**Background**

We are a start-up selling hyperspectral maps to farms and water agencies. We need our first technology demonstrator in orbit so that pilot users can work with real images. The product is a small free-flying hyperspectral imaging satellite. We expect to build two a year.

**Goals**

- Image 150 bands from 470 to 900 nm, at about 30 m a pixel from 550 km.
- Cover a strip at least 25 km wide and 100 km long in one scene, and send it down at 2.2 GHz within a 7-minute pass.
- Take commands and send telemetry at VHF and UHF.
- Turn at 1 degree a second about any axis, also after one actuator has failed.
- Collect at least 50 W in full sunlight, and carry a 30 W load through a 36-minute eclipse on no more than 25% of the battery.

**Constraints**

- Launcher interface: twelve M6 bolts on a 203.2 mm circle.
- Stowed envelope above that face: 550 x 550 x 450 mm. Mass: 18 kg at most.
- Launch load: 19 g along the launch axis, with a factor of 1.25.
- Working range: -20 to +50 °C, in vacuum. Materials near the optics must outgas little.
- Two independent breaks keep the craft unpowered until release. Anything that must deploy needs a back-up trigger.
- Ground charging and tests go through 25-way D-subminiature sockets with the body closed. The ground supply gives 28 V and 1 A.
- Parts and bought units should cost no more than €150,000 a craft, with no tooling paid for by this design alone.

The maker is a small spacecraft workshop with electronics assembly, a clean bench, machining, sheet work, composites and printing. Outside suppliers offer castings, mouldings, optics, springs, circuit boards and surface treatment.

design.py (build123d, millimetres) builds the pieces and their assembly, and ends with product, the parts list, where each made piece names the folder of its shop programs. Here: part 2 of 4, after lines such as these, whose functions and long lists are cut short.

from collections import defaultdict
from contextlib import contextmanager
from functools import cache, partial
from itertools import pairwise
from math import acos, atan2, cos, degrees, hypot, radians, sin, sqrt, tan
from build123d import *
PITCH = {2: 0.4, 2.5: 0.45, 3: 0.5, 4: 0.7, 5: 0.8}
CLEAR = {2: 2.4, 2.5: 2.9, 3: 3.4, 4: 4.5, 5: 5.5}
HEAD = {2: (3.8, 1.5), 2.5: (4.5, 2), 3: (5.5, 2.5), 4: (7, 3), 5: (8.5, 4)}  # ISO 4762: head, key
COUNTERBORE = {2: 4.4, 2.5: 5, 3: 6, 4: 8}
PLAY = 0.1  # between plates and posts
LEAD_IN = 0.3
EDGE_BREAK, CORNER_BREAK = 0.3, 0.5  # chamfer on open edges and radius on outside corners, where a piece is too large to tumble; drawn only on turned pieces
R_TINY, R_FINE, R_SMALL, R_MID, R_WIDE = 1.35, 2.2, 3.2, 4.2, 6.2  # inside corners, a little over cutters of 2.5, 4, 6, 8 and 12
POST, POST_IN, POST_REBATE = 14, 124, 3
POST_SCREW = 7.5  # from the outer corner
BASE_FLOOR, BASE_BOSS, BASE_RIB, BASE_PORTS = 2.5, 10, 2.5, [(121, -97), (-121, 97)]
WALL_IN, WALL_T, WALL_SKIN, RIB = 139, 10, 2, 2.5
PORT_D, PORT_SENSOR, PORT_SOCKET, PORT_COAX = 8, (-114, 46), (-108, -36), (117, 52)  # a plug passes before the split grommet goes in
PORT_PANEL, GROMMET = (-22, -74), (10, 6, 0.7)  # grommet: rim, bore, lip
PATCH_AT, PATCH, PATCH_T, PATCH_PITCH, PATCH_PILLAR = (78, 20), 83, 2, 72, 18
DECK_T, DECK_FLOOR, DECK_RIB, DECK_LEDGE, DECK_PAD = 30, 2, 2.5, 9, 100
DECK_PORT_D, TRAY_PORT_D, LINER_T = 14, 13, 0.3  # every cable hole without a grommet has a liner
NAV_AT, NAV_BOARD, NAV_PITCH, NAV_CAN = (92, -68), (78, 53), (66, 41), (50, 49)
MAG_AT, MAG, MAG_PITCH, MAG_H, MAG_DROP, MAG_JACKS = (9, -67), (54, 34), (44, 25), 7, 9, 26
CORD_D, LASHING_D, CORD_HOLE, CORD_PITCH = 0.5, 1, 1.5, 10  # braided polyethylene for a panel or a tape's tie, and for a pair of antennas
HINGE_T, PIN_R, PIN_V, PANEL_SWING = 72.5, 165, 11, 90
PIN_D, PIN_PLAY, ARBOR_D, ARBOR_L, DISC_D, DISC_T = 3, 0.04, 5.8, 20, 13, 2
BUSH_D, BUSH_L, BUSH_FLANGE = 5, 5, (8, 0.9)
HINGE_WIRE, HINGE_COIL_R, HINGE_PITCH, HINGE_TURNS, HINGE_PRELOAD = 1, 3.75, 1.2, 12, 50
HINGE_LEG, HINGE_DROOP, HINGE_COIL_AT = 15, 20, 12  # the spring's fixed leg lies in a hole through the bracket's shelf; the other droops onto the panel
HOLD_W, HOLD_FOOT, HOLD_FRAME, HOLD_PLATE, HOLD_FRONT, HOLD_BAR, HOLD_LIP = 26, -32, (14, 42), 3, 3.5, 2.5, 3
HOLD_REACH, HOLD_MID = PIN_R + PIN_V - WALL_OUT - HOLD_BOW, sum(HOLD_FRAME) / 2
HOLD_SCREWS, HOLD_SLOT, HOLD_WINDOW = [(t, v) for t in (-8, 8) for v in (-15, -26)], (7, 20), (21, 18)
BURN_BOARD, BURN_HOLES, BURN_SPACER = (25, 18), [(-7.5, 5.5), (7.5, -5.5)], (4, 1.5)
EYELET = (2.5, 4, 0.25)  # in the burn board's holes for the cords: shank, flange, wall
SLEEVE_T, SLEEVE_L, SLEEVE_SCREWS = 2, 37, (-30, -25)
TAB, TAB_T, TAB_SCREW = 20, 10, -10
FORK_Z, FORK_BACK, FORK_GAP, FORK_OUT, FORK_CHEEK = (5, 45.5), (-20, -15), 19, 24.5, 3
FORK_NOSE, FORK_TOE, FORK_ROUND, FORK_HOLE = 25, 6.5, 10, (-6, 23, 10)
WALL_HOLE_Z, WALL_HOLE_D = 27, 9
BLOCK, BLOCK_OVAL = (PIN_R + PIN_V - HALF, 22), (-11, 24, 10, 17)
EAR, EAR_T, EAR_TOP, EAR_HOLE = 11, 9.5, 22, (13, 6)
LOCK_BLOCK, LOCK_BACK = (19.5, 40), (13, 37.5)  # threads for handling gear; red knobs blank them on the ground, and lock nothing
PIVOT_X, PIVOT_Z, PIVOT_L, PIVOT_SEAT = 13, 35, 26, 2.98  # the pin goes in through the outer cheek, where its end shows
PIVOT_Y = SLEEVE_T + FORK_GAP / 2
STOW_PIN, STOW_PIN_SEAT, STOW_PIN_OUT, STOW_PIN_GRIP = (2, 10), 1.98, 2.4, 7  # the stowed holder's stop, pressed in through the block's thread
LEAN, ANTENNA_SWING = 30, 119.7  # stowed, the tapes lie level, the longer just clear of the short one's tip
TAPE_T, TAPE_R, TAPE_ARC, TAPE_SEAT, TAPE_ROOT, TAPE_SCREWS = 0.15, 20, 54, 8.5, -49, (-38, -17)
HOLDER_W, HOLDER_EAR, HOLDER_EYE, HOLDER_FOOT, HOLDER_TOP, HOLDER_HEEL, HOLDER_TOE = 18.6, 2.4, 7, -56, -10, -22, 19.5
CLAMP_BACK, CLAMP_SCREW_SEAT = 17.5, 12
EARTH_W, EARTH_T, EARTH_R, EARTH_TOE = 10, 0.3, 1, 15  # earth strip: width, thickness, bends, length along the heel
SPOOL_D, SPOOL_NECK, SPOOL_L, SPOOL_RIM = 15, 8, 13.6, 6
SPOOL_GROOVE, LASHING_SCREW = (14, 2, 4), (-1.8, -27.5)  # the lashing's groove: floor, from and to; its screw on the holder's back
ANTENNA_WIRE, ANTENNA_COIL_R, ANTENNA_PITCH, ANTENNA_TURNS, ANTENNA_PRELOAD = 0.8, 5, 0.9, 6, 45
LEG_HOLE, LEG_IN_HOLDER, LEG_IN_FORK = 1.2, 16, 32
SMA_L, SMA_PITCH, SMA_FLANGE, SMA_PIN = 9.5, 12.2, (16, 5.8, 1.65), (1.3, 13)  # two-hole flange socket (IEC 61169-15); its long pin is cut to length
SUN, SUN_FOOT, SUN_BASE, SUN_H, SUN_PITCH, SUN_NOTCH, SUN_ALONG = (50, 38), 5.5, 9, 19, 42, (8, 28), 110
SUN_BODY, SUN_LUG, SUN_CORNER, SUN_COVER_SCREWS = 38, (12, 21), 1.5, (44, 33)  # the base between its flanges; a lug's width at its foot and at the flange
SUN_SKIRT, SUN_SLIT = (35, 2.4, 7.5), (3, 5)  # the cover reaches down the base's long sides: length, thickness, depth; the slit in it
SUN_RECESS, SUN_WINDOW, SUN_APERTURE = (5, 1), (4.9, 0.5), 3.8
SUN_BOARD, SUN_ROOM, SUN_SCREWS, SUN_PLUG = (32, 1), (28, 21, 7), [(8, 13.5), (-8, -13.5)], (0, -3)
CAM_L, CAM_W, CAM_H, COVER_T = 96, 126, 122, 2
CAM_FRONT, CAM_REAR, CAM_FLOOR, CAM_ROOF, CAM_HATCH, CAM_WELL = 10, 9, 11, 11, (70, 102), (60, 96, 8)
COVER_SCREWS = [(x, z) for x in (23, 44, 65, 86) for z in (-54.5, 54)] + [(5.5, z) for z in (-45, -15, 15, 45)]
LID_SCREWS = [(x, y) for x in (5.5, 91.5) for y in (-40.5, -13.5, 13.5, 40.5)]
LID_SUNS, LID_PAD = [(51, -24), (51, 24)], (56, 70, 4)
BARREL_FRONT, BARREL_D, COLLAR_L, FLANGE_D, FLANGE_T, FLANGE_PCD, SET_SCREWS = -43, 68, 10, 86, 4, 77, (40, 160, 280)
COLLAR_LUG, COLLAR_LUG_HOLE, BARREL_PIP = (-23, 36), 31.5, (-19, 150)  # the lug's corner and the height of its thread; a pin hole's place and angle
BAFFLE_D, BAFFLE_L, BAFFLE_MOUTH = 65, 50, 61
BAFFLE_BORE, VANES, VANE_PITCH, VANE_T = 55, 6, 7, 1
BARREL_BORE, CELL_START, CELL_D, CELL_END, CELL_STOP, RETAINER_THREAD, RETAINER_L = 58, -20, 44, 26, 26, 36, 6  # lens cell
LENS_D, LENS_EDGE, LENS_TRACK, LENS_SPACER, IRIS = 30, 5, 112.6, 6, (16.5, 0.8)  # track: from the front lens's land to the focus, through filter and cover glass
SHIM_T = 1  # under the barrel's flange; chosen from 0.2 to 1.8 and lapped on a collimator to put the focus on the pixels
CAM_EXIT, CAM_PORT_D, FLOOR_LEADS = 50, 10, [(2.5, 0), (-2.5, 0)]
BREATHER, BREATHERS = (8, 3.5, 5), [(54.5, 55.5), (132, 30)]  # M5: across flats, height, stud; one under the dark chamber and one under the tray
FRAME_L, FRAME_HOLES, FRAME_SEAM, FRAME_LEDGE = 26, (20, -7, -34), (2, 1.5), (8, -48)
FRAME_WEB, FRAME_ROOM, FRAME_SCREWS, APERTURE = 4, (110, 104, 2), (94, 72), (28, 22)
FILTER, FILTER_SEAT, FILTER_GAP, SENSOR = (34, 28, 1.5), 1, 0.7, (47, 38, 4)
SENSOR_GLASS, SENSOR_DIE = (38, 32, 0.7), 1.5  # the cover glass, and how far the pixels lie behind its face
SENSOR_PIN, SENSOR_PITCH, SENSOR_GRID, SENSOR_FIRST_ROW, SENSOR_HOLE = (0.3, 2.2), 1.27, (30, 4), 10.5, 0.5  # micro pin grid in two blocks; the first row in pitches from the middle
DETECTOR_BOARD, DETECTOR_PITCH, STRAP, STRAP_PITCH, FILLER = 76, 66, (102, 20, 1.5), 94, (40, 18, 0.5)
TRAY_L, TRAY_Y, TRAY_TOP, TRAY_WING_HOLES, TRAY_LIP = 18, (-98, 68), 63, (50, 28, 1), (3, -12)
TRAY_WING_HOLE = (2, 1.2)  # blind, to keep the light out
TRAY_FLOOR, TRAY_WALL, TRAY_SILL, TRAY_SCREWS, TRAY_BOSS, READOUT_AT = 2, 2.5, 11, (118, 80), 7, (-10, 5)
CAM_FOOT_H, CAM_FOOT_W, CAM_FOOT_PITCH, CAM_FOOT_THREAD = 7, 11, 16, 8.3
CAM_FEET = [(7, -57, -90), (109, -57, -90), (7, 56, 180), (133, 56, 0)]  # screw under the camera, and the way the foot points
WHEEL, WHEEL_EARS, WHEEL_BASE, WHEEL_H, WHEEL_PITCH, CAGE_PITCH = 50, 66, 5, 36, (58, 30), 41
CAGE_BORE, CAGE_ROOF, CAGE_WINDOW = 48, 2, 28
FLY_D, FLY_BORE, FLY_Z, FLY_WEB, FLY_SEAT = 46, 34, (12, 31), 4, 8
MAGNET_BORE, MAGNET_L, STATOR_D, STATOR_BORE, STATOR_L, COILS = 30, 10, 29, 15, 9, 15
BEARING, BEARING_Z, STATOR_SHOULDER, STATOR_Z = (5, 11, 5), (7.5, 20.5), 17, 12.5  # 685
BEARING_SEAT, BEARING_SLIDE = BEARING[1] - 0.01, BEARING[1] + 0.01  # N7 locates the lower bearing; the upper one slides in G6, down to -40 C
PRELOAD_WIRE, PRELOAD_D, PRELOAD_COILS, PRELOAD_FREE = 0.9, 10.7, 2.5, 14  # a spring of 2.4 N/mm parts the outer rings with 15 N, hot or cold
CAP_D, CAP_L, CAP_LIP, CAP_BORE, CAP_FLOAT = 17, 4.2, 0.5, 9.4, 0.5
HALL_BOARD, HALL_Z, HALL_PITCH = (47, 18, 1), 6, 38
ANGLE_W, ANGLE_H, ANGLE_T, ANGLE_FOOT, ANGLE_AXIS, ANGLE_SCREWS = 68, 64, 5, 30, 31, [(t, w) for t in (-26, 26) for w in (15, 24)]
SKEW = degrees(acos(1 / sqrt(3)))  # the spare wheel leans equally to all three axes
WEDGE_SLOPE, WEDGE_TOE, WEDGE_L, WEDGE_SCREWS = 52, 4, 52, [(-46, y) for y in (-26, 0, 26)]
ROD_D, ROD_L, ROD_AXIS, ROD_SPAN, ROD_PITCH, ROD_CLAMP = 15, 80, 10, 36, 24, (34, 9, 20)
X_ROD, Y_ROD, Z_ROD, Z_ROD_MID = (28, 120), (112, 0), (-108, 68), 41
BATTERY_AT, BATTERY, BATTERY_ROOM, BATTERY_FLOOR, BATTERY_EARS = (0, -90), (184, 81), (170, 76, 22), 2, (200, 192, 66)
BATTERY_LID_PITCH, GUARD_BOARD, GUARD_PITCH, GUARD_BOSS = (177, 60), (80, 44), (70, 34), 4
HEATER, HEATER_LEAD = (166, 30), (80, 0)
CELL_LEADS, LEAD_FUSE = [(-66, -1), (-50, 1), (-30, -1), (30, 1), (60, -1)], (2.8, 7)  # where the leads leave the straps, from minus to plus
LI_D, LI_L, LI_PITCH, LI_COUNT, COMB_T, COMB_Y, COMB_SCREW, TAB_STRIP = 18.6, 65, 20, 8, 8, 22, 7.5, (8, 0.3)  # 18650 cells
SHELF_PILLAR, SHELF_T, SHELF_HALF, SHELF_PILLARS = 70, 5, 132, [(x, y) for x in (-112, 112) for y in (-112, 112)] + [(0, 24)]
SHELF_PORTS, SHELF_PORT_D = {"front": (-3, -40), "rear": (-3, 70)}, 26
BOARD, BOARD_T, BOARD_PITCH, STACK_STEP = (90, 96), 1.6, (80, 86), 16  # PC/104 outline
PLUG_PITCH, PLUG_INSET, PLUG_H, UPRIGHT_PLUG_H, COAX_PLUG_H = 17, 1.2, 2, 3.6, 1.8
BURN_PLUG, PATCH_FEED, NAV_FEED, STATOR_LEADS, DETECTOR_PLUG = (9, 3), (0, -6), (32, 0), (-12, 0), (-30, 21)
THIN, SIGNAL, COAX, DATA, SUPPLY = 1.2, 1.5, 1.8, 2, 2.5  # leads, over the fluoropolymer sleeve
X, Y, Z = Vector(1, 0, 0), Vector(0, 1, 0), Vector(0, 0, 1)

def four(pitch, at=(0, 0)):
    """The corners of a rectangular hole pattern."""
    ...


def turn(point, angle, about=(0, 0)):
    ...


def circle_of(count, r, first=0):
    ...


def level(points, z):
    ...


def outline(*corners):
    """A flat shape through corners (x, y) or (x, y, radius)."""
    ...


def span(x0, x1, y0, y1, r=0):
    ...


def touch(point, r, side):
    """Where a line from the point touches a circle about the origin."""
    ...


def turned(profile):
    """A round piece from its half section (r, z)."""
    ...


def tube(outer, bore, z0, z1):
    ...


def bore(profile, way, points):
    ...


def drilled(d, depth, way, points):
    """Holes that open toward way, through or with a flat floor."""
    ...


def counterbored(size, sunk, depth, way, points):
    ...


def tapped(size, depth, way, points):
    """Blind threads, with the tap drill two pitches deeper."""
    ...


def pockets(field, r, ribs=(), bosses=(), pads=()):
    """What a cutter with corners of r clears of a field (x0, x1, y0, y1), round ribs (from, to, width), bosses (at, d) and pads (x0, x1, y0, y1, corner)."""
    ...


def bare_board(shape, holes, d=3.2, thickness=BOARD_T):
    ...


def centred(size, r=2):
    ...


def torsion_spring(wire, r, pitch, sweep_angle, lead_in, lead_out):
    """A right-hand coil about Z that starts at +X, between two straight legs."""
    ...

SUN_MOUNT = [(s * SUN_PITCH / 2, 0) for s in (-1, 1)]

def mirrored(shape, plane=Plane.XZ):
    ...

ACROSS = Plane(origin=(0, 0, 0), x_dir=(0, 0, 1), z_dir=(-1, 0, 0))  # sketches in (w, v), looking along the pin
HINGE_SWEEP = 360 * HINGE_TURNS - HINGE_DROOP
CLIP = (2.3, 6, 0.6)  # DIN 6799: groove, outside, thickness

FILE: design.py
BUSH_OUTSIDE = [(BUSH_D / 2 - 0.3, BUSH_L), (BUSH_D / 2 + 0.02, BUSH_L - 0.5), (BUSH_D / 2 + 0.02, 0), (BUSH_FLANGE[0] / 2, 0), (BUSH_FLANGE[0] / 2, -BUSH_FLANGE[1])]
BUSH_BORE = PIN_D + PLAY  # pressing it in closes it by 0.05


def make_hinge_bush():
    return turned([(BUSH_BORE / 2, BUSH_L)] + BUSH_OUTSIDE + [(BUSH_BORE / 2, -BUSH_FLANGE[1])])


HINGE_FREE_LEG = (PIN_V - (HINGE_COIL_R + HINGE_WIRE / 2) * cos(radians(HINGE_DROOP))) / sin(radians(HINGE_DROOP))
HINGE_SPRING = (HINGE_WIRE, HINGE_COIL_R, HINGE_PITCH, HINGE_SWEEP, HINGE_LEG, HINGE_FREE_LEG)


def make_hinge_spring():
    return torsion_spring(*HINGE_SPRING)


def make_hold_down():
    """The stowed panel is tied against its front; v is up from the wall's top, w outward. The cord is a loop: round the panel's top bar, in through the slot
    and the burn board's lower eyelet, over both knives, and out through the upper one. On a side wall, the folded tape is tied down in the channel on top."""
    low, top = HOLD_FRAME
    lips, front = top + HOLD_LIP, HOLD_REACH - HOLD_FRONT
    with BuildPart() as piece:
        with BuildSketch():
            add(outline((-HOLD_W / 2, lips), (-HOLD_W / 2, low), (-1.5, low, R_SMALL), (-1.5, -12), (1.5, -12), (1.5, low, R_SMALL), (HOLD_W / 2, low), (HOLD_W / 2, lips)))
        extrude(amount=HOLD_REACH)
        extrude(span(-HOLD_W / 2, HOLD_W / 2, HOLD_FOOT, top), HOLD_PLATE)
        with BuildSketch(ACROSS):
            add(outline((HOLD_PLATE, -20), (HOLD_PLATE, -5, R_SMALL), (HOLD_REACH, low), (HOLD_REACH + 5, low), (HOLD_REACH + 5, -20)))
            add(span(HOLD_PLATE, front, low + HOLD_BAR, top - HOLD_BAR, R_FINE))
            add(span(HOLD_PLATE, front, top, lips + HOLD_LIP, R_FINE))
        extrude(amount=HOLD_W, both=True, mode=Mode.SUBTRACT)
        for size, w in ((HOLD_WINDOW, 0), (HOLD_SLOT, front)):
            with BuildSketch(Plane.XY.offset(w)), Locations((0, HOLD_MID)):
                RectangleRounded(*size, R_SMALL)
            extrude(amount=HOLD_FRONT, mode=Mode.SUBTRACT)
        drilled(CLEAR[3], HOLD_PLATE, Z, level(HOLD_SCREWS, HOLD_PLATE))
        drilled(2, HOLD_FRONT, Z, [(-t, HOLD_MID + v, HOLD_REACH) for t, v in BURN_HOLES])
    return piece.part


def make_burn_board():
    """Both thermal knives lie between the two eyelets for the cords, so either can cut them. It stands off the hold-down on PEEK spacers."""
    with BuildSketch() as shape:
        add(centred(BURN_BOARD, 1))
        with GridLocations(0, CORD_PITCH, 1, 2):
            Circle((EYELET[0] + PLAY) / 2, mode=Mode.SUBTRACT)
    return bare_board(shape.sketch, BURN_HOLES, 2.2)


# ======================================================================== Antennas

STOWED_RISE = radians(90 + LEAN - ANTENNA_SWING)
FORK_REST = PIVOT_Z + TAPE_SEAT / cos(STOWED_RISE) + (PIVOT_X - FORK_BACK[1]) * tan(STOWED_RISE)  # the stowed tape lies on the fork's back wall


def antenna_mount(hand):
    """For the corner at +X +Y: a sleeve and a tab on the post, a fork for the antenna, and a block and two ears that the stowed panels lie on.
    The back wall's underside is masked in anodising: the earth strip bears on it."""
    (low, top), (back, throat), inner = FORK_Z, FORK_BACK, SLEEVE_T - FORK_CHEEK
    reach, depth = BLOCK
    with BuildPart() as piece:
        extrude(outline((-POST, 0), (0, 0, R_MID), (0, -POST), (SLEEVE_T, -POST), (SLEEVE_T, SLEEVE_T), (-POST, SLEEVE_T)), -SLEEVE_L)
        extrude(outline((-TAB, -depth, 6), (SLEEVE_T, -depth), (SLEEVE_T, SLEEVE_T), (-TAB, SLEEVE_T)), TAB_T)
        with BuildSketch(Plane.XY.offset(low)):
            add(outline((back, inner), (0, inner, R_MID), (0, -depth), (reach, -depth), (reach, SLEEVE_T), (throat, SLEEVE_T), (throat, FORK_OUT), (back, FORK_OUT)))
        extrude(amount=top - low)
        with BuildSketch(Plane.XZ.offset(-FORK_OUT)):
            add(outline((back, low), (FORK_TOE, low), (FORK_NOSE, top, FORK_ROUND), (back, top)))
        extrude(amount=FORK_OUT - SLEEVE_T - FORK_GAP)
        with BuildSketch(Plane.XY.offset(FORK_REST)):
            add(span(back, throat, SLEEVE_T, SLEEVE_T + FORK_GAP))
        extrude(amount=top - FORK_REST, mode=Mode.SUBTRACT)
        with BuildSketch(Plane.XY.offset(low)):
            add(span(reach - EAR_T, reach, -depth - EAR, -depth))
            add(span(back - EAR, back, FORK_OUT - EAR_T, reach))
        extrude(amount=EAR_TOP - low)
        with BuildSketch(Plane.YZ), Locations(BLOCK_OVAL[:2]):
            SlotOverall(BLOCK_OVAL[3], BLOCK_OVAL[2], rotation=90)
        extrude(amount=reach, mode=Mode.SUBTRACT)
        drilled(FORK_HOLE[2], FORK_CHEEK + 1, Y, [(FORK_HOLE[0], FORK_OUT, FORK_HOLE[1])])
        drilled(WALL_HOLE_D, throat - back, -X, [(back, PIVOT_Y, WALL_HOLE_Z)])
        drilled(WALL_HOLE_D, depth + BLOCK_OVAL[0], -Y, [(PIVOT_X, -depth, WALL_HOLE_Z)])
        drilled(EAR_HOLE[1], EAR_T, X, [(reach, -depth - EAR / 2, EAR_HOLE[0])])
        drilled(EAR_HOLE[1], reach - FORK_OUT + EAR_T, Y, [(back - EAR / 2, reach, EAR_HOLE[0])])
        bore([(0, 0), (PIVOT_SEAT / 2, 0), (PIVOT_SEAT / 2, -PIVOT_L), (1.4, -PIVOT_L), (1.4, -PIVOT_L - 1), (0, -PIVOT_L - 1.5)], Y, [(PIVOT_X, FORK_OUT, PIVOT_Z)])
        drilled(LEG_HOLE, throat - back, -X, [(back, PIVOT_Y + hand * COIL_Y, PIVOT_Z - ANTENNA_COIL_R + (LEG_HOLE - ANTENNA_WIRE) / 2)])
        drilled(3, throat - back, -X, [(back, *LOCK_BACK)])
        for d, deep in ((3, 6), (3 - PITCH[3], depth + SLEEVE_T - STOW_PIN_GRIP), (STOW_PIN_SEAT, depth + SLEEVE_T)):
            drilled(d, deep, -Y, [(LOCK_BLOCK[0], -depth, LOCK_BLOCK[1])])
        drilled(CLEAR[3], SLEEVE_T + 1, X, [(SLEEVE_T, -POST_SCREW, SLEEVE_SCREWS[0])])
        drilled(CLEAR[3], SLEEVE_T + 1, Y, [(-POST_SCREW, SLEEVE_T, SLEEVE_SCREWS[1])])
        counterbored(3, 3, TAB_T, Z, [(TAB_SCREW, TAB_SCREW, TAB_T)])
    return piece.part


def make_antenna_mount():
    return antenna_mount(1)


def make_left_antenna_mount():
    return mirrored(antenna_mount(-1))


TAPE_AXIS = TAPE_SEAT + TAPE_R  # the tape's back lies on a cylinder about this line
HOLDER_FACE, SMA_AT = TAPE_SEAT + 2, TAPE_SEAT + TAPE_T + SMA_PIN[0] / 2
ANTENNA_SWEEP = 360 * ANTENNA_TURNS + 270 - LEAN
ANTENNA_SPRING = (ANTENNA_WIRE, ANTENNA_COIL_R, ANTENNA_PITCH, ANTENNA_SWEEP, LEG_IN_FORK, LEG_IN_HOLDER)
COIL_Y = ANTENNA_PITCH * ANTENNA_SWEEP / 360


def heel(n, below=EARTH_T):
    """The holder's heel is level when the antenna is out: it then presses the earth strip under the fork's back wall."""
    return n, (FORK_Z[0] - below - PIVOT_Z + n * sin(radians(LEAN))) / cos(radians(LEAN))


def make_antenna_holder():
    """An insulator about its pivot; the tape runs along +Z, and its hollow side faces +X. Stowed, a seat in its ear lies on the mount's stop pin."""
    gap, pin = HOLDER_W / 2 - HOLDER_EAR, turn((LOCK_BLOCK[0] - PIVOT_X, LOCK_BLOCK[1] - PIVOT_Z), LEAN - ANTENNA_SWING)
    seat = turn((0, R_TINY - STOW_PIN[0] / 2), degrees(atan2(pin[1], pin[0])), pin)
    lip = turn(touch((HOLDER_FACE - seat[0], HOLDER_TOP - seat[1]), R_TINY, -1), 0, seat)
    with BuildPart() as piece:
        with BuildSketch(Plane.XZ):
            add(outline((HOLDER_TOE, HOLDER_FOOT), (HOLDER_TOE, TAPE_ROOT), (HOLDER_FACE, TAPE_ROOT), (HOLDER_FACE, HOLDER_TOP), lip, seat, (0, 0),
                        (-HOLDER_EYE, 0), (*heel(-HOLDER_EYE), R_SMALL), (*heel(HOLDER_HEEL), EARTH_R), (HOLDER_HEEL, HOLDER_FOOT, EARTH_R)))
            Circle(HOLDER_EYE)
            with Locations(seat):
                Circle(R_TINY, mode=Mode.SUBTRACT)
        extrude(amount=HOLDER_W / 2, both=True)
        with BuildSketch(Plane.XY.offset(TAPE_ROOT)), Locations((TAPE_AXIS, 0)):
            Circle(TAPE_R)
        extrude(amount=-TAPE_ROOT, mode=Mode.SUBTRACT)
        with BuildSketch(Plane.YZ):
            add(span(-gap, gap, HOLDER_TOP, 3 * HOLDER_EYE, R_SMALL))
        extrude(amount=HOLDER_TOE, both=True, mode=Mode.SUBTRACT)
        drilled(PIN_D + PLAY, HOLDER_W, Y, [(0, HOLDER_W / 2, 0)])
        drilled(LEG_HOLE, LEG_IN_HOLDER + HOLDER_TOP + 2, Z, [((LEG_HOLE - ANTENNA_WIRE) / 2 - ANTENNA_COIL_R, 0, HOLDER_TOP)])
        tapped(2.5, 8, X, [(TAPE_SEAT + 0.1, 0, u) for u in TAPE_SCREWS])
        tapped(3, 8, -X, [(-HOLDER_EYE, *LASHING_SCREW)])
        drilled(1.5, TAPE_ROOT - HOLDER_FOOT, -Z, [(SMA_AT, 0, HOLDER_FOOT)])
        tapped(2, 5, -Z, [(SMA_AT + s * SMA_PITCH / 2, 0, HOLDER_FOOT) for s in (-1, 1)])
    return piece.part


EARTH_START, EARTH_HOLES = SMA_AT + SMA_FLANGE[0] / 2 + 0.5, [(SMA_AT - SMA_PITCH / 2, CLEAR[2]), (SMA_AT, 4.2), (SMA_AT + SMA_PITCH / 2, CLEAR[2])]


def make_earth_strip():
    """From under the socket's flange round the holder's heel: it makes the body the antenna's ground plane."""
    back, foot, outer = HOLDER_HEEL - EARTH_T, HOLDER_FOOT - EARTH_T, EARTH_R + EARTH_T
    toe = turn((EARTH_TOE, 0), LEAN, heel(HOLDER_HEEL))
    with BuildPart() as piece:
        with BuildSketch(Plane.XZ):
            add(outline((EARTH_START, HOLDER_FOOT), (HOLDER_HEEL, HOLDER_FOOT, EARTH_R), (*heel(HOLDER_HEEL), EARTH_R), toe,
                        turn((0, EARTH_T), LEAN, toe), (*heel(back, 0), outer), (back, foot, outer), (EARTH_START, foot)))
        extrude(amount=EARTH_W / 2, both=True)
        for n, d in EARTH_HOLES:
            drilled(d, EARTH_T, -Z, [(n, 0, foot)])
    return piece.part


CLAMP_Z, CLAMP_STEP, CLAMP_SET = (TAPE_ROOT + 0.5, HOLDER_TOP), 6, TAPE_ROOT + 3.5


def make_tape_clamp():
    """Its back fits the tape's hollow; a set screw in its stepped foot presses the socket's pin onto the tape's bare root."""
    with BuildPart() as piece:
        with BuildSketch(Plane.XY.offset(CLAMP_Z[0])):
            with Locations((TAPE_AXIS, 0)):
                Circle(TAPE_R - TAPE_T)
            add(span(0, CLAMP_BACK, -HOLDER_W / 2, HOLDER_W / 2), mode=Mode.INTERSECT)
        extrude(amount=CLAMP_Z[1] - CLAMP_Z[0])
        with BuildSketch(Plane.XY.offset(CLAMP_Z[0])):
            add(span(0, SMA_AT + 1, -HOLDER_W, HOLDER_W))
        extrude(amount=CLAMP_STEP, mode=Mode.SUBTRACT)
        counterbored(2.5, CLAMP_BACK - CLAMP_SCREW_SEAT, CLAMP_BACK, X, [(CLAMP_BACK, 0, u) for u in TAPE_SCREWS])
        drilled(3, CLAMP_BACK, X, [(CLAMP_BACK, 0, CLAMP_SET)])
        drilled(1.5, CLAMP_BACK, X, [(CLAMP_BACK, y, sum(TAPE_SCREWS) / 2) for y in (-3.5, 3.5)])
    return piece.part


SPOOL_OUTSIDE = [(SPOOL_NECK / 2 - 0.3, SPOOL_L), (SPOOL_NECK / 2, SPOOL_L - 0.3), (SPOOL_NECK / 2, SPOOL_RIM), (SPOOL_D / 2, SPOOL_RIM), (SPOOL_D / 2, 0)]


def make_antenna_spool():
    """Its neck carries the spring, and a groove in its rim the lashing."""
    with BuildPart() as piece:
        add(turned([((PIN_D + PLAY) / 2, SPOOL_L)] + SPOOL_OUTSIDE + [((PIN_D + PLAY) / 2, 0)]))
        add(turned(tube(2 * SPOOL_D, *SPOOL_GROOVE)), mode=Mode.SUBTRACT)
    return piece.part


def make_antenna_spring():
    return torsion_spring(*ANTENNA_SPRING)


def make_patch_antenna():
    return bare_board(centred((PATCH, PATCH)), four(PATCH_PITCH), thickness=PATCH_T)


# ======================================================================== Sun sensors, navigation, magnetometer

def sun_skirts(play=0):
    length, thick, _ = SUN_SKIRT
    with BuildSketch() as skirts:
        with GridLocations(0, SUN[1], 1, 2):
            RectangleRounded(length + 2 * play, 2 * (thick + play), R_FINE)
        Rectangle(*SUN, mode=Mode.INTERSECT)
    return skirts.sketch

def make_sun_sensor_base():
    """A flange at each end, with a sloping lug under its middle; the cover's screws go up through its corners."""
    with BuildPart() as piece:
        extrude(centred(SUN, SUN_CORNER), SUN_BASE)
        with BuildSketch(Plane.YZ.offset(SUN_BODY / 2), Plane.YZ.offset(-SUN[0] / 2)):
            add(outline((SUN_LUG[0] / 2, 0), (SUN[1], 0), (SUN[1], SUN_FOOT), (SUN_LUG[1] / 2, SUN_FOOT, R_SMALL)))
            mirror(about=Plane.YZ)
        extrude(amount=(SUN[0] - SUN_BODY) / 2, dir=X, mode=Mode.SUBTRACT)
        extrude(Pos(0, 0, SUN_BASE) * sun_skirts(PLAY), SUN_SKIRT[2] + PLAY, dir=-Z, mode=Mode.SUBTRACT)
        with BuildSketch(Plane.XY.offset(SUN_BASE)):
            Rectangle(SUN_BOARD[0] + 0.4, SUN[1])
        extrude(amount=-SUN_BOARD[1] - 2 * PLAY, mode=Mode.SUBTRACT)
        with BuildSketch():
            RectangleRounded(16, 14, R_FINE)  # for the plug
        extrude(amount=SUN_BASE, mode=Mode.SUBTRACT)
        drilled(CLEAR[3], SUN_BASE, Z, level(SUN_MOUNT, SUN_BASE))
        drilled(CLEAR[2], SUN_BASE, Z, level(four(SUN_COVER_SCREWS), SUN_BASE))
        drilled(COUNTERBORE[2], 3.5, Z, level(SUN_SCREWS, SUN_BASE))  # for the heads of the board's screws
        for s in (-1, 1):
            drilled(2.5, SUN_SKIRT[1] + 2, Y * s, [(0, s * SUN[1] / 2, SUN_BASE / 2)])
    return piece.part


def make_sun_sensor_board():
    return bare_board(centred((SUN_BOARD[0], SUN_BOARD[0]), R_FINE), SUN_SCREWS, 2.2, SUN_BOARD[1])


def make_sun_sensor_cover():
    """A diffusing window lights the photodiodes by the cosine of the Sun's angle."""
    height = SUN_H - SUN_BASE
    with BuildPart() as piece:
        with BuildSketch():
            RectangleRounded(*SUN, SUN_CORNER)
            with Locations((-SUN[0] / 2, 0), (SUN[0] / 2, 0)):
                RectangleRounded(2 * SUN_NOTCH[0], SUN_NOTCH[1], R_FINE, mode=Mode.SUBTRACT)
        extrude(amount=height)
        extrude(sun_skirts(), SUN_SKIRT[2], dir=-Z)
        with BuildSketch(Plane.XY.offset(-SUN_SKIRT[2])):
            Rectangle(SUN_SLIT[0], SUN[1])
        extrude(amount=SUN_SLIT[1], mode=Mode.SUBTRACT)
        extrude(centred(SUN_ROOM, R_FINE), SUN_ROOM[2], mode=Mode.SUBTRACT)
        drilled(*SUN_RECESS, Z, [(0, 0, height)])
        drilled(SUN_APERTURE, height, Z, [(0, 0, height)])
        tapped(2, 5, -Z, level(SUN_SCREWS + four(SUN_COVER_SCREWS), 0))
    return piece.part


def make_navigation_board():
    return bare_board(centred(NAV_BOARD, 1), four(NAV_PITCH))


def make_magnetometer_board():
    return bare_board(centred(MAG, 1), four(MAG_PITCH))


MAG_JACK_SCREWS = [(s * MAG_JACKS / 2, -MAG[1] / 2, MAG_H / 2) for s in (-1, 1)]


def make_magnetometer_lid():
    with BuildPart() as piece:
        extrude(centred(MAG, 1), MAG_H)
        extrude(centred((MAG_PITCH[0] - 8, MAG[1] - 4), R_SMALL), MAG_H - 1.5, mode=Mode.SUBTRACT)
        with BuildSketch(Plane.XZ):
            Rectangle(16, 2 * (MAG_H - 2))  # for the plug
        extrude(amount=MAG[1], mode=Mode.SUBTRACT)
        drilled(CLEAR[3], MAG_H, Z, level(four(MAG_PITCH), MAG_H))
        drilled(2, 3, -Y, MAG_JACK_SCREWS)
    return piece.part


# ======================================================================== Camera

CAM_LOW, CAM_HIGH = -CAM_H / 2, CAM_H / 2 - COVER_T
CAM_MID = (CAM_FRONT + CAM_L - CAM_REAR) / 2
FLANGE_SCREWS = circle_of(6, FLANGE_PCD / 2, 30)
SECTION = Plane.YZ  # sketches in (y, z), square to the optical axis


def along(points, x):
    return [(x, y, z) for y, z in points]


def make_camera_housing():
    with BuildPart() as piece:
        with BuildSketch(Plane.XZ):
            add(span(0, CAM_L, CAM_LOW, CAM_HIGH))
            add(span(CAM_FRONT, CAM_L - CAM_REAR, CAM_LOW + CAM_FLOOR, CAM_HIGH - CAM_ROOF, 10), mode=Mode.SUBTRACT)
        extrude(amount=CAM_W / 2, both=True)
        with BuildSketch(Plane.XY.offset(CAM_HIGH)), Locations((CAM_MID, 0)):
            RectangleRounded(*CAM_HATCH, 10)
        extrude(amount=-2 * CAM_ROOF, mode=Mode.SUBTRACT)
        with BuildSketch(Plane.XY.offset(CAM_LOW)), Locations((CAM_MID, 0)):
            RectangleRounded(*CAM_WELL[:2], 10)
        extrude(amount=CAM_WELL[2], mode=Mode.SUBTRACT)
        drilled(CAM_PORT_D, CAM_FLOOR, -Z, [(CAM_MID, 0, CAM_LOW)])
        drilled(5, CAM_FLOOR, -Z, level(BREATHERS[:1], CAM_LOW))
        drilled(CELL_D, CAM_FRONT, -X, [(0, 0, 0)])
        drilled(CAM_EXIT, CAM_REAR, X, [(CAM_L, 0, 0)])
        tapped(3, 7, -X, along(FLANGE_SCREWS, 0))
        drilled(4, CAM_REAR, X, along(four(FRAME_SCREWS), CAM_L))
        for s in (-1, 1):
            tapped(3, 7, Y * s, [(x, s * CAM_W / 2, z) for x, z in COVER_SCREWS])
        tapped(3, 7, Z, level(LID_SCREWS, CAM_HIGH))
        tapped(4, CAM_FOOT_THREAD, -Z, [(x, y, CAM_LOW) for x, y, _ in CAM_FEET if x < CAM_L])
    return piece.part


def make_camera_cover():
    with BuildPart() as piece:
        extrude(span(0, CAM_L, CAM_LOW, -CAM_LOW), COVER_T)
        drilled(CLEAR[3], COVER_T, Z, level(COVER_SCREWS, COVER_T))
    return piece.part


LID_PORTS = [turn(SUN_PLUG, 0, at) for at in LID_SUNS]


def make_camera_lid():
    with BuildPart() as piece:
        extrude(span(0, CAM_L, -CAM_W / 2, CAM_W / 2), COVER_T)
        with BuildSketch(), Locations((LID_SUNS[0][0], 0)):
            RectangleRounded(*LID_PAD[:2], 5)
        extrude(amount=-LID_PAD[2])
        drilled(CLEAR[3], COVER_T, Z, level(LID_SCREWS, COVER_T))
        drilled(3, COVER_T + LID_PAD[2], Z, level([turn(p, 0, at) for at in LID_SUNS for p in SUN_MOUNT], COVER_T))
        drilled(CAM_PORT_D, COVER_T + LID_PAD[2], Z, level(LID_PORTS, COVER_T))
    return piece.part


FILTER_X = CAM_L + FRAME_WEB - FILTER_SEAT
DETECTOR_X = FILTER_X + FILTER[2] + FILTER_GAP + SENSOR[2]
LENS_FIRST = DETECTOR_X - SENSOR[2] + SENSOR_DIE - LENS_TRACK
LENS_Z = [LENS_FIRST + k * (LENS_EDGE + LENS_SPACER) for k in range(3)]
LENS_SEAT, COLLAR_END, THREAD_END, RELIEF = LENS_D + 0.05, BARREL_FRONT + COLLAR_L, LENS_FIRST + 1.5, 2.5
BARREL_FRONT_OUTSIDE = [(BARREL_D / 2 - 0.5, BARREL_FRONT), (BARREL_D / 2, BARREL_FRONT + 0.5), (BARREL_D / 2, -FLANGE_T), (FLANGE_D / 2 - 0.5, -FLANGE_T), (FLANGE_D / 2, 0.5 - FLANGE_T), (FLANGE_D / 2, -SHIM_T)]
BARREL_REAR_OUTSIDE = [(CELL_D / 2 - 1, CELL_END), (CELL_D / 2 - 0.02, CELL_END - 1), (CELL_D / 2 - 0.02, -SHIM_T), (FLANGE_D / 2, -SHIM_T)]
BARREL_INSIDE = [(BAFFLE_MOUTH / 2 + 0.5, BARREL_FRONT), (BAFFLE_MOUTH / 2, BARREL_FRONT + 0.5), (BAFFLE_MOUTH / 2, COLLAR_END), (BARREL_BORE / 2, COLLAR_END), (BARREL_BORE / 2, CELL_START),
                 (RETAINER_THREAD / 2, CELL_START), (RETAINER_THREAD / 2, THREAD_END), (LENS_SEAT / 2 + 0.5, THREAD_END), (LENS_SEAT / 2, THREAD_END + 0.5), (LENS_SEAT / 2, LENS_Z[-1] + LENS_EDGE), (CELL_STOP / 2, LENS_Z[-1] + LENS_EDGE), (CELL_STOP / 2, CELL_END)]
SET_Z = BARREL_FRONT + COLLAR_L / 2


def make_lens_barrel():
    """Collar for the baffle, flange, and the lens cell that reaches into the housing; its axis is Z."""
    with BuildPart() as piece:
        add(turned(BARREL_FRONT_OUTSIDE + BARREL_REAR_OUTSIDE[-2::-1] + BARREL_INSIDE[::-1]))
        add(turned(tube(RETAINER_THREAD + 0.4, 0, THREAD_END - RELIEF, THREAD_END)), mode=Mode.SUBTRACT)
        with BuildSketch(Plane.XY.offset(BARREL_FRONT + 0.5)) as lug:
            Circle(BARREL_D / 2)
            add(outline((0, 0), touch(COLLAR_LUG, BARREL_D / 2, -1), COLLAR_LUG, (COLLAR_LUG[0], 0)))
            fillet(lug.vertices().sort_by_distance((COLLAR_LUG[0], COLLAR_LUG[1] - COLLAR_L, 0))[0], R_WIDE)
            Circle(BARREL_D / 2 - 1, mode=Mode.SUBTRACT)
        extrude(amount=COLLAR_L - 0.5)
        tapped(3, 4, -X, [(COLLAR_LUG[0], COLLAR_LUG_HOLE, SET_Z)])  # for the lens cap's lanyard
        drilled(1.5, 3, Vector(*turn((1, 0), BARREL_PIP[1])), level([turn((BARREL_D / 2, 0), BARREL_PIP[1])], BARREL_PIP[0]))
        drilled(CLEAR[3], FLANGE_T, Z, level(FLANGE_SCREWS, 0))
        for a in SET_SCREWS:
            drilled(3, COLLAR_L / 2, Vector(*turn((1, 0), a)), level([turn((BARREL_D / 2, 0), a)], SET_Z))
    return piece.part


def make_focus_shim():
    with BuildPart() as piece:
        add(turned(tube(FLANGE_D, CELL_D + 0.5, 0, SHIM_T)))
        drilled(CLEAR[3], SHIM_T, Z, level(FLANGE_SCREWS, SHIM_T))
    return piece.part


BAFFLE_TIP, BAFFLE_SPIGOT = BARREL_FRONT - BAFFLE_L, BAFFLE_MOUTH - 0.06
BAFFLE_OUTSIDE = [(BAFFLE_SPIGOT / 2 - 0.5, COLLAR_END - 0.2), (BAFFLE_SPIGOT / 2, COLLAR_END - 0.7), (BAFFLE_SPIGOT / 2, BARREL_FRONT), (BAFFLE_D / 2, BARREL_FRONT),
                  (BAFFLE_D / 2, BAFFLE_TIP + EDGE_BREAK), (BAFFLE_D / 2 - EDGE_BREAK, BAFFLE_TIP)]
BAFFLE_LIP = [(BAFFLE_MOUTH / 2 + EDGE_BREAK, BAFFLE_TIP), (BAFFLE_MOUTH / 2, BAFFLE_TIP + EDGE_BREAK), (BAFFLE_BORE / 2, BAFFLE_TIP + EDGE_BREAK)]
BAFFLE_GROOVES = [(BAFFLE_TIP + k * VANE_PITCH, BAFFLE_TIP + (k + 1) * VANE_PITCH - VANE_T) for k in range(VANES)]


def make_baffle():
    with BuildPart() as piece:
        add(turned([(BAFFLE_BORE / 2, BAFFLE_OUTSIDE[0][1])] + BAFFLE_OUTSIDE + BAFFLE_LIP))
        add([turned(tube(BAFFLE_MOUTH, 0, *groove)) for groove in BAFFLE_GROOVES], mode=Mode.SUBTRACT)
    return piece.part


SPACER_D, PIN_HOLES = LENS_D - 0.02, circle_of(2, (RETAINER_THREAD + CELL_STOP) / 4 - 0.3)
SPACER_INSIDE = [(CELL_STOP / 2, LENS_SPACER), (CELL_STOP / 2, IRIS[1]), (IRIS[0] / 2, IRIS[1]), (IRIS[0] / 2, 0)]


def make_lens_spacer():
    """Its web lies against the middle lens, and is the aperture stop."""
    return turned(SPACER_INSIDE + [(SPACER_D / 2, 0), (SPACER_D / 2, LENS_SPACER)])


def make_lens_retainer():
    with BuildPart() as piece:
        add(turned(tube(RETAINER_THREAD, CELL_STOP, -RETAINER_L, 0)))
        drilled(2, 2.5, -Z, level(PIN_HOLES, -RETAINER_L))  # for a pin spanner; once set, it is locked like the screws
    return piece.part


def lens(first, second, polished):
    """Flat lands at the rim, and two spherical faces; a radius is positive if its centre lies toward the detector."""
    r = polished / 2
    front, rear = (radius * (1 - sqrt(1 - (r / radius) ** 2)) for radius in (first, -second))
    with BuildPart() as piece:
        with BuildSketch(Plane.XZ):
            with BuildLine():
                TangentArc((0, -front), (r, 0), tangent=(1, 0))
                Polyline((r, 0), (LENS_D / 2, 0), (LENS_D / 2, LENS_EDGE), (r, LENS_EDGE))
                TangentArc((0, LENS_EDGE + rear), (r, LENS_EDGE), tangent=(1, 0))
                Line((0, -front), (0, LENS_EDGE + rear))
            make_face()
        revolve(axis=Axis.Z)
    return piece.part


DETECTOR_BACK = DETECTOR_X + BOARD_T
STRAP_X, TRAY_X = DETECTOR_BACK + FILLER[2], CAM_L + FRAME_L
STRAP_SCREWS = [(s * STRAP_PITCH / 2, 0) for s in (-1, 1)]


def make_detector_frame():
    width, height, rise = FRAME_ROOM
    field = (-width / 2, width / 2, rise - height / 2, rise + height / 2)
    lugs = [(p, (1.5 * p[0], 0), 9) for p in STRAP_SCREWS]
    with BuildPart() as piece:
        with BuildSketch(SECTION.offset(CAM_L)):
            Rectangle(CAM_W, CAM_H)
            RectangleRounded(*APERTURE, R_FINE, mode=Mode.SUBTRACT)
        extrude(amount=FRAME_L)
        with BuildSketch(SECTION.offset(TRAY_X)):
            add(span(FRAME_LEDGE[1], CAM_W / 2, CAM_H / 2, TRAY_TOP))
        extrude(amount=-FRAME_LEDGE[0])
        with BuildSketch(SECTION.offset(CAM_L)), GridLocations(CAM_W, 0, 2, 1):
            Rectangle(2 * FRAME_SEAM[1], CAM_H)
        extrude(amount=FRAME_SEAM[0], mode=Mode.SUBTRACT)
        for x, room in ((STRAP_X, pockets(field, R_MID)), (DETECTOR_X, pockets(field, R_MID, lugs)), (CAM_L + FRAME_WEB, pockets(field, R_MID, lugs, [(p, 7) for p in four(DETECTOR_PITCH)])),
                        (FILTER_X, centred((FILTER[0] + 0.2, FILTER[1] + 0.2), R_FINE))):
            extrude(SECTION.offset(x) * room, FRAME_L, dir=X, mode=Mode.SUBTRACT)
        drilled(CLEAR[4], FRAME_WEB, -X, along(four(FRAME_SCREWS), CAM_L))
        tapped(3, 5.5, X, along(four(DETECTOR_PITCH), DETECTOR_X))
        tapped(3, 5.5, X, along(STRAP_SCREWS, STRAP_X))
        tapped(3, 7, X, along(four(TRAY_SCREWS), TRAY_X))
        tapped(4, CAM_FOOT_THREAD, -Z, [(*CAM_FEET[1][:2], CAM_LOW)])
        for s in (-1, 1):
            tapped(3, 4.5, Y * s, [(CAM_L + 8, s * CAM_W / 2, z) for z in FRAME_HOLES])
    return piece.part


SENSOR_ROWS = dict(zip("DCBAEFGH", [s * (SENSOR_FIRST_ROW + k) * SENSOR_PITCH for s in (1, -1) for k in range(SENSOR_GRID[1])]))
SENSOR_PINS = {f"{row}{k}": ((k - (SENSOR_GRID[0] + 1) / 2) * SENSOR_PITCH, y) for row, y in SENSOR_ROWS.items() for k in range(1, SENSOR_GRID[0] + 1)
               if f"{row}{k}" not in ("A1", "A30", "H1")}  # 237 pins: three empty corners key it


def make_detector_board():
    with BuildSketch() as shape:
        add(centred((DETECTOR_BOARD, DETECTOR_BOARD)))
        with Locations(*SENSOR_PINS.values()):
            Circle(SENSOR_HOLE / 2, mode=Mode.SUBTRACT)
    return bare_board(shape.sketch, four(DETECTOR_PITCH))


def make_heat_strap():
    with BuildPart() as piece:
        extrude(centred(STRAP, 3), STRAP[2])
        drilled(CLEAR[3], STRAP[2], Z, level(STRAP_SCREWS, STRAP[2]))
    return piece.part


READOUT_X, TRAY_SLOT = TRAY_X + TRAY_FLOOR + 5, (FRAME_ROOM[0] / 2 - 9, DETECTOR_PLUG[1])
TRAY_COVER_SCREWS = [(y, z) for y in (TRAY_Y[0] + 4 + k * (TRAY_Y[1] - TRAY_Y[0] - 8) / 3 for k in range(4)) for z in (CAM_LOW + 4, TRAY_TOP - 4)]
TRAY_PORTS = [(TRAY_X + (TRAY_FLOOR + TRAY_L) / 2, READOUT_AT[0] + s * PLUG_PITCH / 2, CAM_LOW) for s in (-1, 1)]


def make_readout_tray():
    field = (TRAY_Y[0] + TRAY_WALL, TRAY_Y[1] - TRAY_WALL, CAM_LOW + TRAY_SILL, TRAY_TOP - TRAY_WALL)
    lugs = [(p, TRAY_BOSS) for p in TRAY_COVER_SCREWS]
    with BuildPart() as piece:
        with BuildSketch(SECTION.offset(TRAY_X)):
            add(span(*TRAY_Y, CAM_LOW, TRAY_TOP))
            with Locations(TRAY_SLOT):
                RectangleRounded(10, 20, R_MID, mode=Mode.SUBTRACT)  # for the detector's flat cable
        extrude(amount=TRAY_L)
        with BuildSketch(SECTION.offset(TRAY_X)):
            add(outline((TRAY_Y[0] + 1, CAM_LOW), (TRAY_Y[0], CAM_LOW), (TRAY_Y[0], TRAY_LIP[1], 2.5), (TRAY_Y[0] - TRAY_LIP[0], TRAY_LIP[1]), (TRAY_Y[0] - TRAY_LIP[0], TRAY_TOP), (TRAY_Y[0] + 1, TRAY_TOP)))
        extrude(amount=TRAY_FLOOR)
        for x, bosses in ((READOUT_X, lugs), (TRAY_X + TRAY_FLOOR, lugs + [(p, 6.5) for p in four(BOARD_PITCH, READOUT_AT)])):
            extrude(SECTION.offset(x) * pockets(field, R_MID, (), bosses), TRAY_L, dir=X, mode=Mode.SUBTRACT)
        drilled(CLEAR[3], TRAY_FLOOR, -X, along(four(TRAY_SCREWS), TRAY_X))
        drilled(*TRAY_WING_HOLE, -X, [(TRAY_X, TRAY_Y[0] + 9, z) for z in TRAY_WING_HOLES])
        drilled(3, READOUT_X - TRAY_X, X, along(four(BOARD_PITCH, READOUT_AT), READOUT_X))
        tapped(2.5, 5, X, along(TRAY_COVER_SCREWS, TRAY_X + TRAY_L))
        tapped(4, CAM_FOOT_THREAD, -Z, [(*CAM_FEET[3][:2], CAM_LOW)])
        drilled(TRAY_PORT_D, TRAY_SILL, -Z, TRAY_PORTS)
        drilled(5, TRAY_SILL, -Z, level(BREATHERS[1:], CAM_LOW))
    return piece.part


def make_tray_cover():
    with BuildPart() as piece:
        extrude(span(*TRAY_Y, CAM_LOW, TRAY_TOP), COVER_T)
        drilled(CLEAR[2.5], COVER_T, Z, level(TRAY_COVER_SCREWS, COVER_T))
    return piece.part


def make_camera_foot():
    with BuildPart() as piece:
        with BuildSketch(), Locations((CAM_FOOT_PITCH / 2, 0)):
            SlotCenterToCenter(CAM_FOOT_PITCH, CAM_FOOT_W)
        extrude(amount=CAM_FOOT_H)
        counterbored(4, 4.2, CAM_FOOT_H, -Z, [(0, 0, 0)])
        drilled(CLEAR[4], CAM_FOOT_H, -Z, [(CAM_FOOT_PITCH, 0, 0)])
    return piece.part


# ======================================================================== Reaction wheels and torque rods

SHAFT_SHOULDER, WEB_Z = BEARING_Z[1] + BEARING[2], FLY_Z[1] - FLY_WEB
BOSS_TOP = SHAFT_SHOULDER + CAP_FLOAT
HALL_SCREWS = circle_of(2, HALL_PITCH / 2, 90)


def make_wheel_base():
    """Both bearings' seats are bored in one set-up, inside the boss that carries the stator."""
    seat, slide, low, high = BEARING_SEAT / 2, BEARING_SLIDE / 2, BEARING_Z[0], BEARING_Z[0] + BEARING[2]
    with BuildPart() as piece:
        extrude(centred((WHEEL_EARS, WHEEL), 3), WHEEL_BASE)
        Cylinder(STATOR_SHOULDER / 2, STATOR_Z, align=(Align.CENTER, Align.CENTER, Align.MIN))
        Cylinder(STATOR_BORE / 2 - 0.02, BOSS_TOP, align=(Align.CENTER, Align.CENTER, Align.MIN))
        with BuildSketch(), Locations(*HALL_SCREWS):
            Circle(2.5)
        extrude(amount=HALL_Z)
        bore([(0, BOSS_TOP), (slide + LEAD_IN, BOSS_TOP), (slide, BOSS_TOP - LEAD_IN), (slide, high), (seat, high), (seat, low), (4.6, low), (4.6, 0), (0, 0)], Z, [(0, 0, 0)])
        drilled(CLEAR[3], WHEEL_BASE, Z, level(four(WHEEL_PITCH), WHEEL_BASE))
        counterbored(3, 3.1, WHEEL_BASE, -Z, level(four(CAGE_PITCH), 0))
        drilled(2, HALL_Z, Z, level(HALL_SCREWS, HALL_Z))
    return piece.part


def make_wheel_cage():
    height = WHEEL_H - WHEEL_BASE
    with BuildPart() as piece:
        extrude(centred((WHEEL, WHEEL), 3), height)
        drilled(CAGE_BORE, height - CAGE_ROOF, -Z, [(0, 0, 0)])
        with BuildSketch():
            Rectangle(2 * WHEEL, CAGE_WINDOW)
            Rectangle(CAGE_WINDOW, 2 * WHEEL)
        extrude(amount=height - 7, mode=Mode.SUBTRACT)
        drilled(12, CAGE_ROOF, Z, level([(0, 0)] + circle_of(4, 16), height))
        tapped(3, 7, -Z, level(four(CAGE_PITCH), 0))
    return piece.part


FLY_INSIDE = [(FLY_BORE / 2 + 0.4, FLY_Z[0]), (FLY_BORE / 2, FLY_Z[0] + 0.4), (FLY_BORE / 2, FLY_Z[0] + MAGNET_L), (FLY_BORE / 2 - 1, FLY_Z[0] + MAGNET_L), (FLY_BORE / 2 - 1, WEB_Z), (FLY_SEAT / 2, WEB_Z)]
FLY_OUTSIDE = [(FLY_D / 2 - 0.4, FLY_Z[0]), (FLY_D / 2, FLY_Z[0] + 0.4), (FLY_D / 2, FLY_Z[1])]


def make_flywheel():
    """Magnetic stainless steel: it is the motor's back iron too. The finished rotor is balanced to G1 by grinding spots on the rim"""
    return turned(FLY_INSIDE + [(FLY_SEAT / 2, FLY_Z[1])] + FLY_OUTSIDE[::-1])


SHAFT_END = BEARING_Z[0] + 0.4
SHAFT_OUTSIDE = [(BEARING[0] / 2 - 0.3, SHAFT_END), (BEARING[0] / 2, SHAFT_END + 0.3), (BEARING[0] / 2, SHAFT_SHOULDER), (3.3, SHAFT_SHOULDER), (3.3, WEB_Z), (FLY_SEAT / 2 - 0.3, WEB_Z),
                 (FLY_SEAT / 2 + 0.02, WEB_Z + 0.5), (FLY_SEAT / 2 + 0.02, FLY_Z[1]), (5.5, FLY_Z[1]), (5.5, FLY_Z[1] + 1)]
SHAFT_THREAD = 6.5


def make_wheel_shaft():
    with BuildPart() as piece:
        add(turned([(0, SHAFT_END)] + SHAFT_OUTSIDE + [(0, FLY_Z[1] + 1)]))
        tapped(3, SHAFT_THREAD, -Z, [(0, 0, SHAFT_END)])
    return piece.part


SPACER_L = BEARING_Z[1] - BEARING_Z[0] - BEARING[2]
INNER_SPACER = (6.8, BEARING[0] + 0.1)


def make_inner_spacer():
    return turned(tube(*INNER_SPACER, 0, SPACER_L))


def make_preload_spring():
    return turned(tube(PRELOAD_D, PRELOAD_D - 2 * PRELOAD_WIRE, 0, SPACER_L))


CAP_INSIDE = [(STATOR_BORE / 2 + 0.3, -CAP_L), (STATOR_BORE / 2, 0.3 - CAP_L), (STATOR_BORE / 2, 0), (CAP_BORE / 2, 0)]


def make_bearing_cap():
    """Bonded over the boss; its lip stands clear of the upper bearing, and keeps the rotor captive."""
    return turned(CAP_INSIDE + [(CAP_BORE / 2, CAP_LIP), (CAP_D / 2, CAP_LIP), (CAP_D / 2, -CAP_L)])


def make_hall_board():
    with BuildSketch() as shape:
        Circle(HALL_BOARD[0] / 2)
        Circle(HALL_BOARD[1] / 2, mode=Mode.SUBTRACT)
    return bare_board(shape.sketch, HALL_SCREWS, 2.2, HALL_BOARD[2])


def make_stator():
    with BuildPart() as piece:
        with BuildSketch(Plane.XY.offset(2)):
            Circle(STATOR_D / 2)
            with PolarLocations(STATOR_D / 2, COILS, 180 / COILS):
                Rectangle(3, 1.2, mode=Mode.SUBTRACT)
        extrude(amount=STATOR_L - 4)
        with BuildSketch():
            Circle(STATOR_SHOULDER / 2 + 0.5)
            with PolarLocations(STATOR_D / 2 - 3.2, COILS):
                RectangleRounded(3.8, 3.4, 0.8)
        extrude(amount=STATOR_L)
        drilled(STATOR_BORE, STATOR_L, -Z, [(0, 0, 0)])
    return piece.part


def make_angle_bracket():
    """Holds a wheel or the upright torque rod on its -Y face."""
    with BuildPart() as piece:
        with BuildSketch(Plane.YZ):
            add(outline((0, 0), (ANGLE_FOOT, 0), (ANGLE_FOOT, ANGLE_T), (ANGLE_T, ANGLE_T), (ANGLE_T, ANGLE_H), (0, ANGLE_H)))
        extrude(amount=ANGLE_W / 2, both=True)
        drilled(20, ANGLE_T, -Y, [(0, 0, ANGLE_AXIS)])
        drilled(3, ANGLE_T, -Y, [(x, 0, z) for x, z in four(WHEEL_PITCH, (0, ANGLE_AXIS)) + four((ROD_PITCH, ROD_SPAN), (0, Z_ROD_MID))])
        drilled(CLEAR[3], ANGLE_T, Z, level(ANGLE_SCREWS, ANGLE_T))
    return piece.part


SLOPE = Pos(0, 0, WEDGE_TOE) * Rot(0, SKEW, 0) * Pos(-WEDGE_SLOPE / 2, 0, 0) * Rot(0, 0, 90)  # the spare wheel's seat on its wedge


def make_wheel_wedge():
    crest, back = turn((-WEDGE_SLOPE, 0), -SKEW, (0, WEDGE_TOE)), 14 - WEDGE_L
    with BuildPart() as piece:
        with BuildSketch(Plane.XZ):
            add(outline((0, 0), (0, WEDGE_TOE), crest, (back, crest[1]), (back, ANGLE_T), (-WEDGE_L, ANGLE_T), (-WEDGE_L, 0)))
            with Locations((-25, 17)):
                Circle(9, mode=Mode.SUBTRACT)
        extrude(amount=ANGLE_W / 2, both=True)
        tapped(3, 6, toward(SLOPE, Z), [spot(SLOPE, (*p, 0)) for p in four(WHEEL_PITCH)])
        drilled(CLEAR[3], ANGLE_T, Z, level(WEDGE_SCREWS, ANGLE_T))
    return piece.part


def make_rod_clamp():
    width, thick, height = ROD_CLAMP
    with BuildPart() as piece:
        extrude(span(-thick / 2, thick / 2, -width / 2, width / 2), height)
        drilled(ROD_D + PLAY, thick, X, [(thick / 2, 0, ROD_AXIS)])
        counterbored(3, 5, height, Z, [(0, s * ROD_PITCH / 2, height) for s in (-1, 1)])
    return piece.part


# ======================================================================== Battery and boards

BATTERY_H, LI_Z = BATTERY_FLOOR + BATTERY_ROOM[2], BATTERY_FLOOR + BATTERY_ROOM[2] / 2
LI_X = [(k - (LI_COUNT - 1) / 2) * LI_PITCH for k in range(LI_COUNT)]
EAR_H, BATTERY_PORTS = 4, [HEATER_LEAD] + [(x, side * LI_L / 2) for x, side in CELL_LEADS]


def comb_screws(side):
    return [(side * BATTERY[0] / 2, y, LI_Z + COMB_SCREW) for y in (-COMB_Y, COMB_Y)]


def make_battery_box():
    with BuildPart() as piece:
        extrude(centred(BATTERY, 3), BATTERY_H)
        extrude(centred((BATTERY_EARS[0], BATTERY[1]), 3), EAR_H)
        with BuildSketch(Plane.XY.offset(BATTERY_FLOOR)):
            add(centred(BATTERY_ROOM, R_MID))
        extrude(amount=BATTERY_H, mode=Mode.SUBTRACT)
        drilled(CLEAR[3], EAR_H, Z, level(four(BATTERY_EARS[1:]), EAR_H))
        tapped(3, 7, Z, level(four(BATTERY_LID_PITCH), BATTERY_H))
        for s in (-1, 1):
            drilled(CLEAR[2.5], (BATTERY[0] - BATTERY_ROOM[0]) / 2, X * s, comb_screws(s))
    return piece.part


def make_battery_lid():
    with BuildPart() as piece:
        extrude(centred(BATTERY, 3), COVER_T)
        with BuildSketch(), Locations(*four(GUARD_PITCH)):
            Circle(3.5)
        extrude(amount=COVER_T + GUARD_BOSS)
        drilled(CLEAR[3], COVER_T, Z, level(four(BATTERY_LID_PITCH), COVER_T))
        drilled(PORT_D, COVER_T, Z, level(BATTERY_PORTS, COVER_T))
        drilled(3, COVER_T + GUARD_BOSS, -Z, level(four(GUARD_PITCH), 0))
    return piece.part


def make_cell_comb():
    """An insulator: the cans that it holds stand at four potentials."""
    with BuildPart() as piece:
        with BuildSketch():
            Rectangle(BATTERY_ROOM[0] - PLAY, BATTERY_ROOM[2])
            with Locations(*[(x, 0) for x in LI_X]):
                Circle((LI_D + PLAY) / 2, mode=Mode.SUBTRACT)
        extrude(amount=COMB_T)
        chamfer(piece.edges().filter_by(GeomType.CIRCLE), LEAD_IN)
        for s in (-1, 1):
            tapped(2.5, 5.5, X * s, [(s * (BATTERY_ROOM[0] - PLAY) / 2, COMB_SCREW, COMB_T / 2)])
    return piece.part


def cell_strap(cells):
    with BuildPart() as piece:
        extrude(centred(((cells - 1) * LI_PITCH + TAB_STRIP[0], TAB_STRIP[0]), 1), TAB_STRIP[1])
    return piece.part


def make_link_strap():
    return cell_strap(4)


def make_end_strap():
    return cell_strap(2)


def make_guard_board():
    return bare_board(centred(GUARD_BOARD), four(GUARD_PITCH))


@cache
def make_stack_board():
    return bare_board(centred(BOARD), four(BOARD_PITCH))


# ======================================================================== Bought parts

def cap_screw(d, length):
    head, key = HEAD[d]
    with BuildPart() as piece:
        add(turned([(0, -length), (0.38 * d, -length), (d / 2, 0.12 * d - length), (d / 2, 0), (head / 2, 0), (head / 2, 0.9 * d), (head / 2 - 0.09 * d, d), (0, d)]))
        with BuildSketch(Plane.XY.offset(d)):
            RegularPolygon(key / 2, 6, major_radius=False)
        extrude(amount=-0.55 * d, mode=Mode.SUBTRACT)
    return piece.part


def set_screw(d, length):
    with BuildPart() as piece:
        add(turned([(0, -length), (0.38 * d, -length), (d / 2, 0.12 * d - length), (d / 2, 0), (0, 0)]))
        with BuildSketch():
            RegularPolygon(d / 4, 6, major_radius=False)
        extrude(amount=-d / 2, mode=Mode.SUBTRACT)
    return piece.part


def nut(d, height):
    with BuildPart() as piece:
        with BuildSketch():
            RegularPolygon(HEAD[d][0] / 2, 6, major_radius=False)
            Circle(d / 2, mode=Mode.SUBTRACT)
        extrude(amount=height)
    return piece.part


def grommet():
    rim, hole, lip = GROMMET
    with BuildPart() as piece:
        add(turned(tube(rim, hole, -lip, WALL_SKIN + lip)))
        add(turned(tube(2 * rim, PORT_D, 0, WALL_SKIN)), mode=Mode.SUBTRACT)
    return piece.part


LINERS = {"Base liner": (PORT_D, BASE_FLOOR), "Shelf liner": (SHELF_PORT_D, SHELF_T), "Deck liner": (DECK_PORT_D, DECK_FLOOR),
          "Tray liner": (TRAY_PORT_D, TRAY_SILL), "Lid liner": (CAM_PORT_D, COVER_T + LID_PAD[2]), "Housing liner": (CAM_PORT_D, CAM_FLOOR - CAM_WELL[2])}


def liner(name):
    d, length = LINERS[name]
    return turned(tube(d - 0.05, d - 2 * LINER_T, -length, 0))

POTTINGS = {"Lid potting": ("Lid liner", SIGNAL, [(0, 0)]), "Housing potting": ("Housing liner", SIGNAL, FLOOR_LEADS), "Tray potting": ("Tray liner", SUPPLY, [(0, 0)])}


def potting(name):
    """Black epoxy fills a port of the camera round its leads."""
    port, lead, places_of_leads = POTTINGS[name]
    d, length = LINERS[port]
    with BuildPart() as piece:
        add(turned(tube(d - 2 * LINER_T - 0.04, 0, -length, 0)))
        drilled(lead, length, Z, level(places_of_leads, 0))
    return piece.part


def breather():
    """Its sintered core lets the air out at launch, and no light in."""
    flats, height, stud = BREATHER
    with BuildPart() as piece:
        with BuildSketch():
            RegularPolygon(flats / 2, 6, major_radius=False)
        extrude(amount=height - 0.5)
        add(turned(tube(5, 0, -stud, height)))
        drilled(2.5, stud + 1, -Z, [(0, 0, -stud)])
    return piece.part


def eyelet():
    shank, flange, thick = EYELET
    with BuildPart() as piece:
        add(turned(tube(flange, shank - 2 * thick, -thick, BOARD_T + thick)))
        add(turned(tube(2 * flange, shank, 0, BOARD_T)), mode=Mode.SUBTRACT)
    return piece.part


def o_ring(bore_d, cord):
    with BuildPart() as piece:
        Torus((bore_d + cord) / 2, cord / 2)
    return piece.part


def dowel(d, length):
    return turned([(0, 0), (0.4 * d, 0), (d / 2, 0.1 * d), (d / 2, length - 0.1 * d), (0.4 * d, length), (0, length)])


def e_clip():
    groove, outside, thick = CLIP
    with BuildPart() as piece:
        with BuildSketch():
            Circle(outside / 2)
            Circle(groove / 2, mode=Mode.SUBTRACT)
            add(outline((0, -0.42 * groove), (outside / 2, -0.42 * groove), (outside / 2, 0.42 * groove), (0, 0.42 * groove)), mode=Mode.SUBTRACT)
        extrude(amount=thick)
    return piece.part
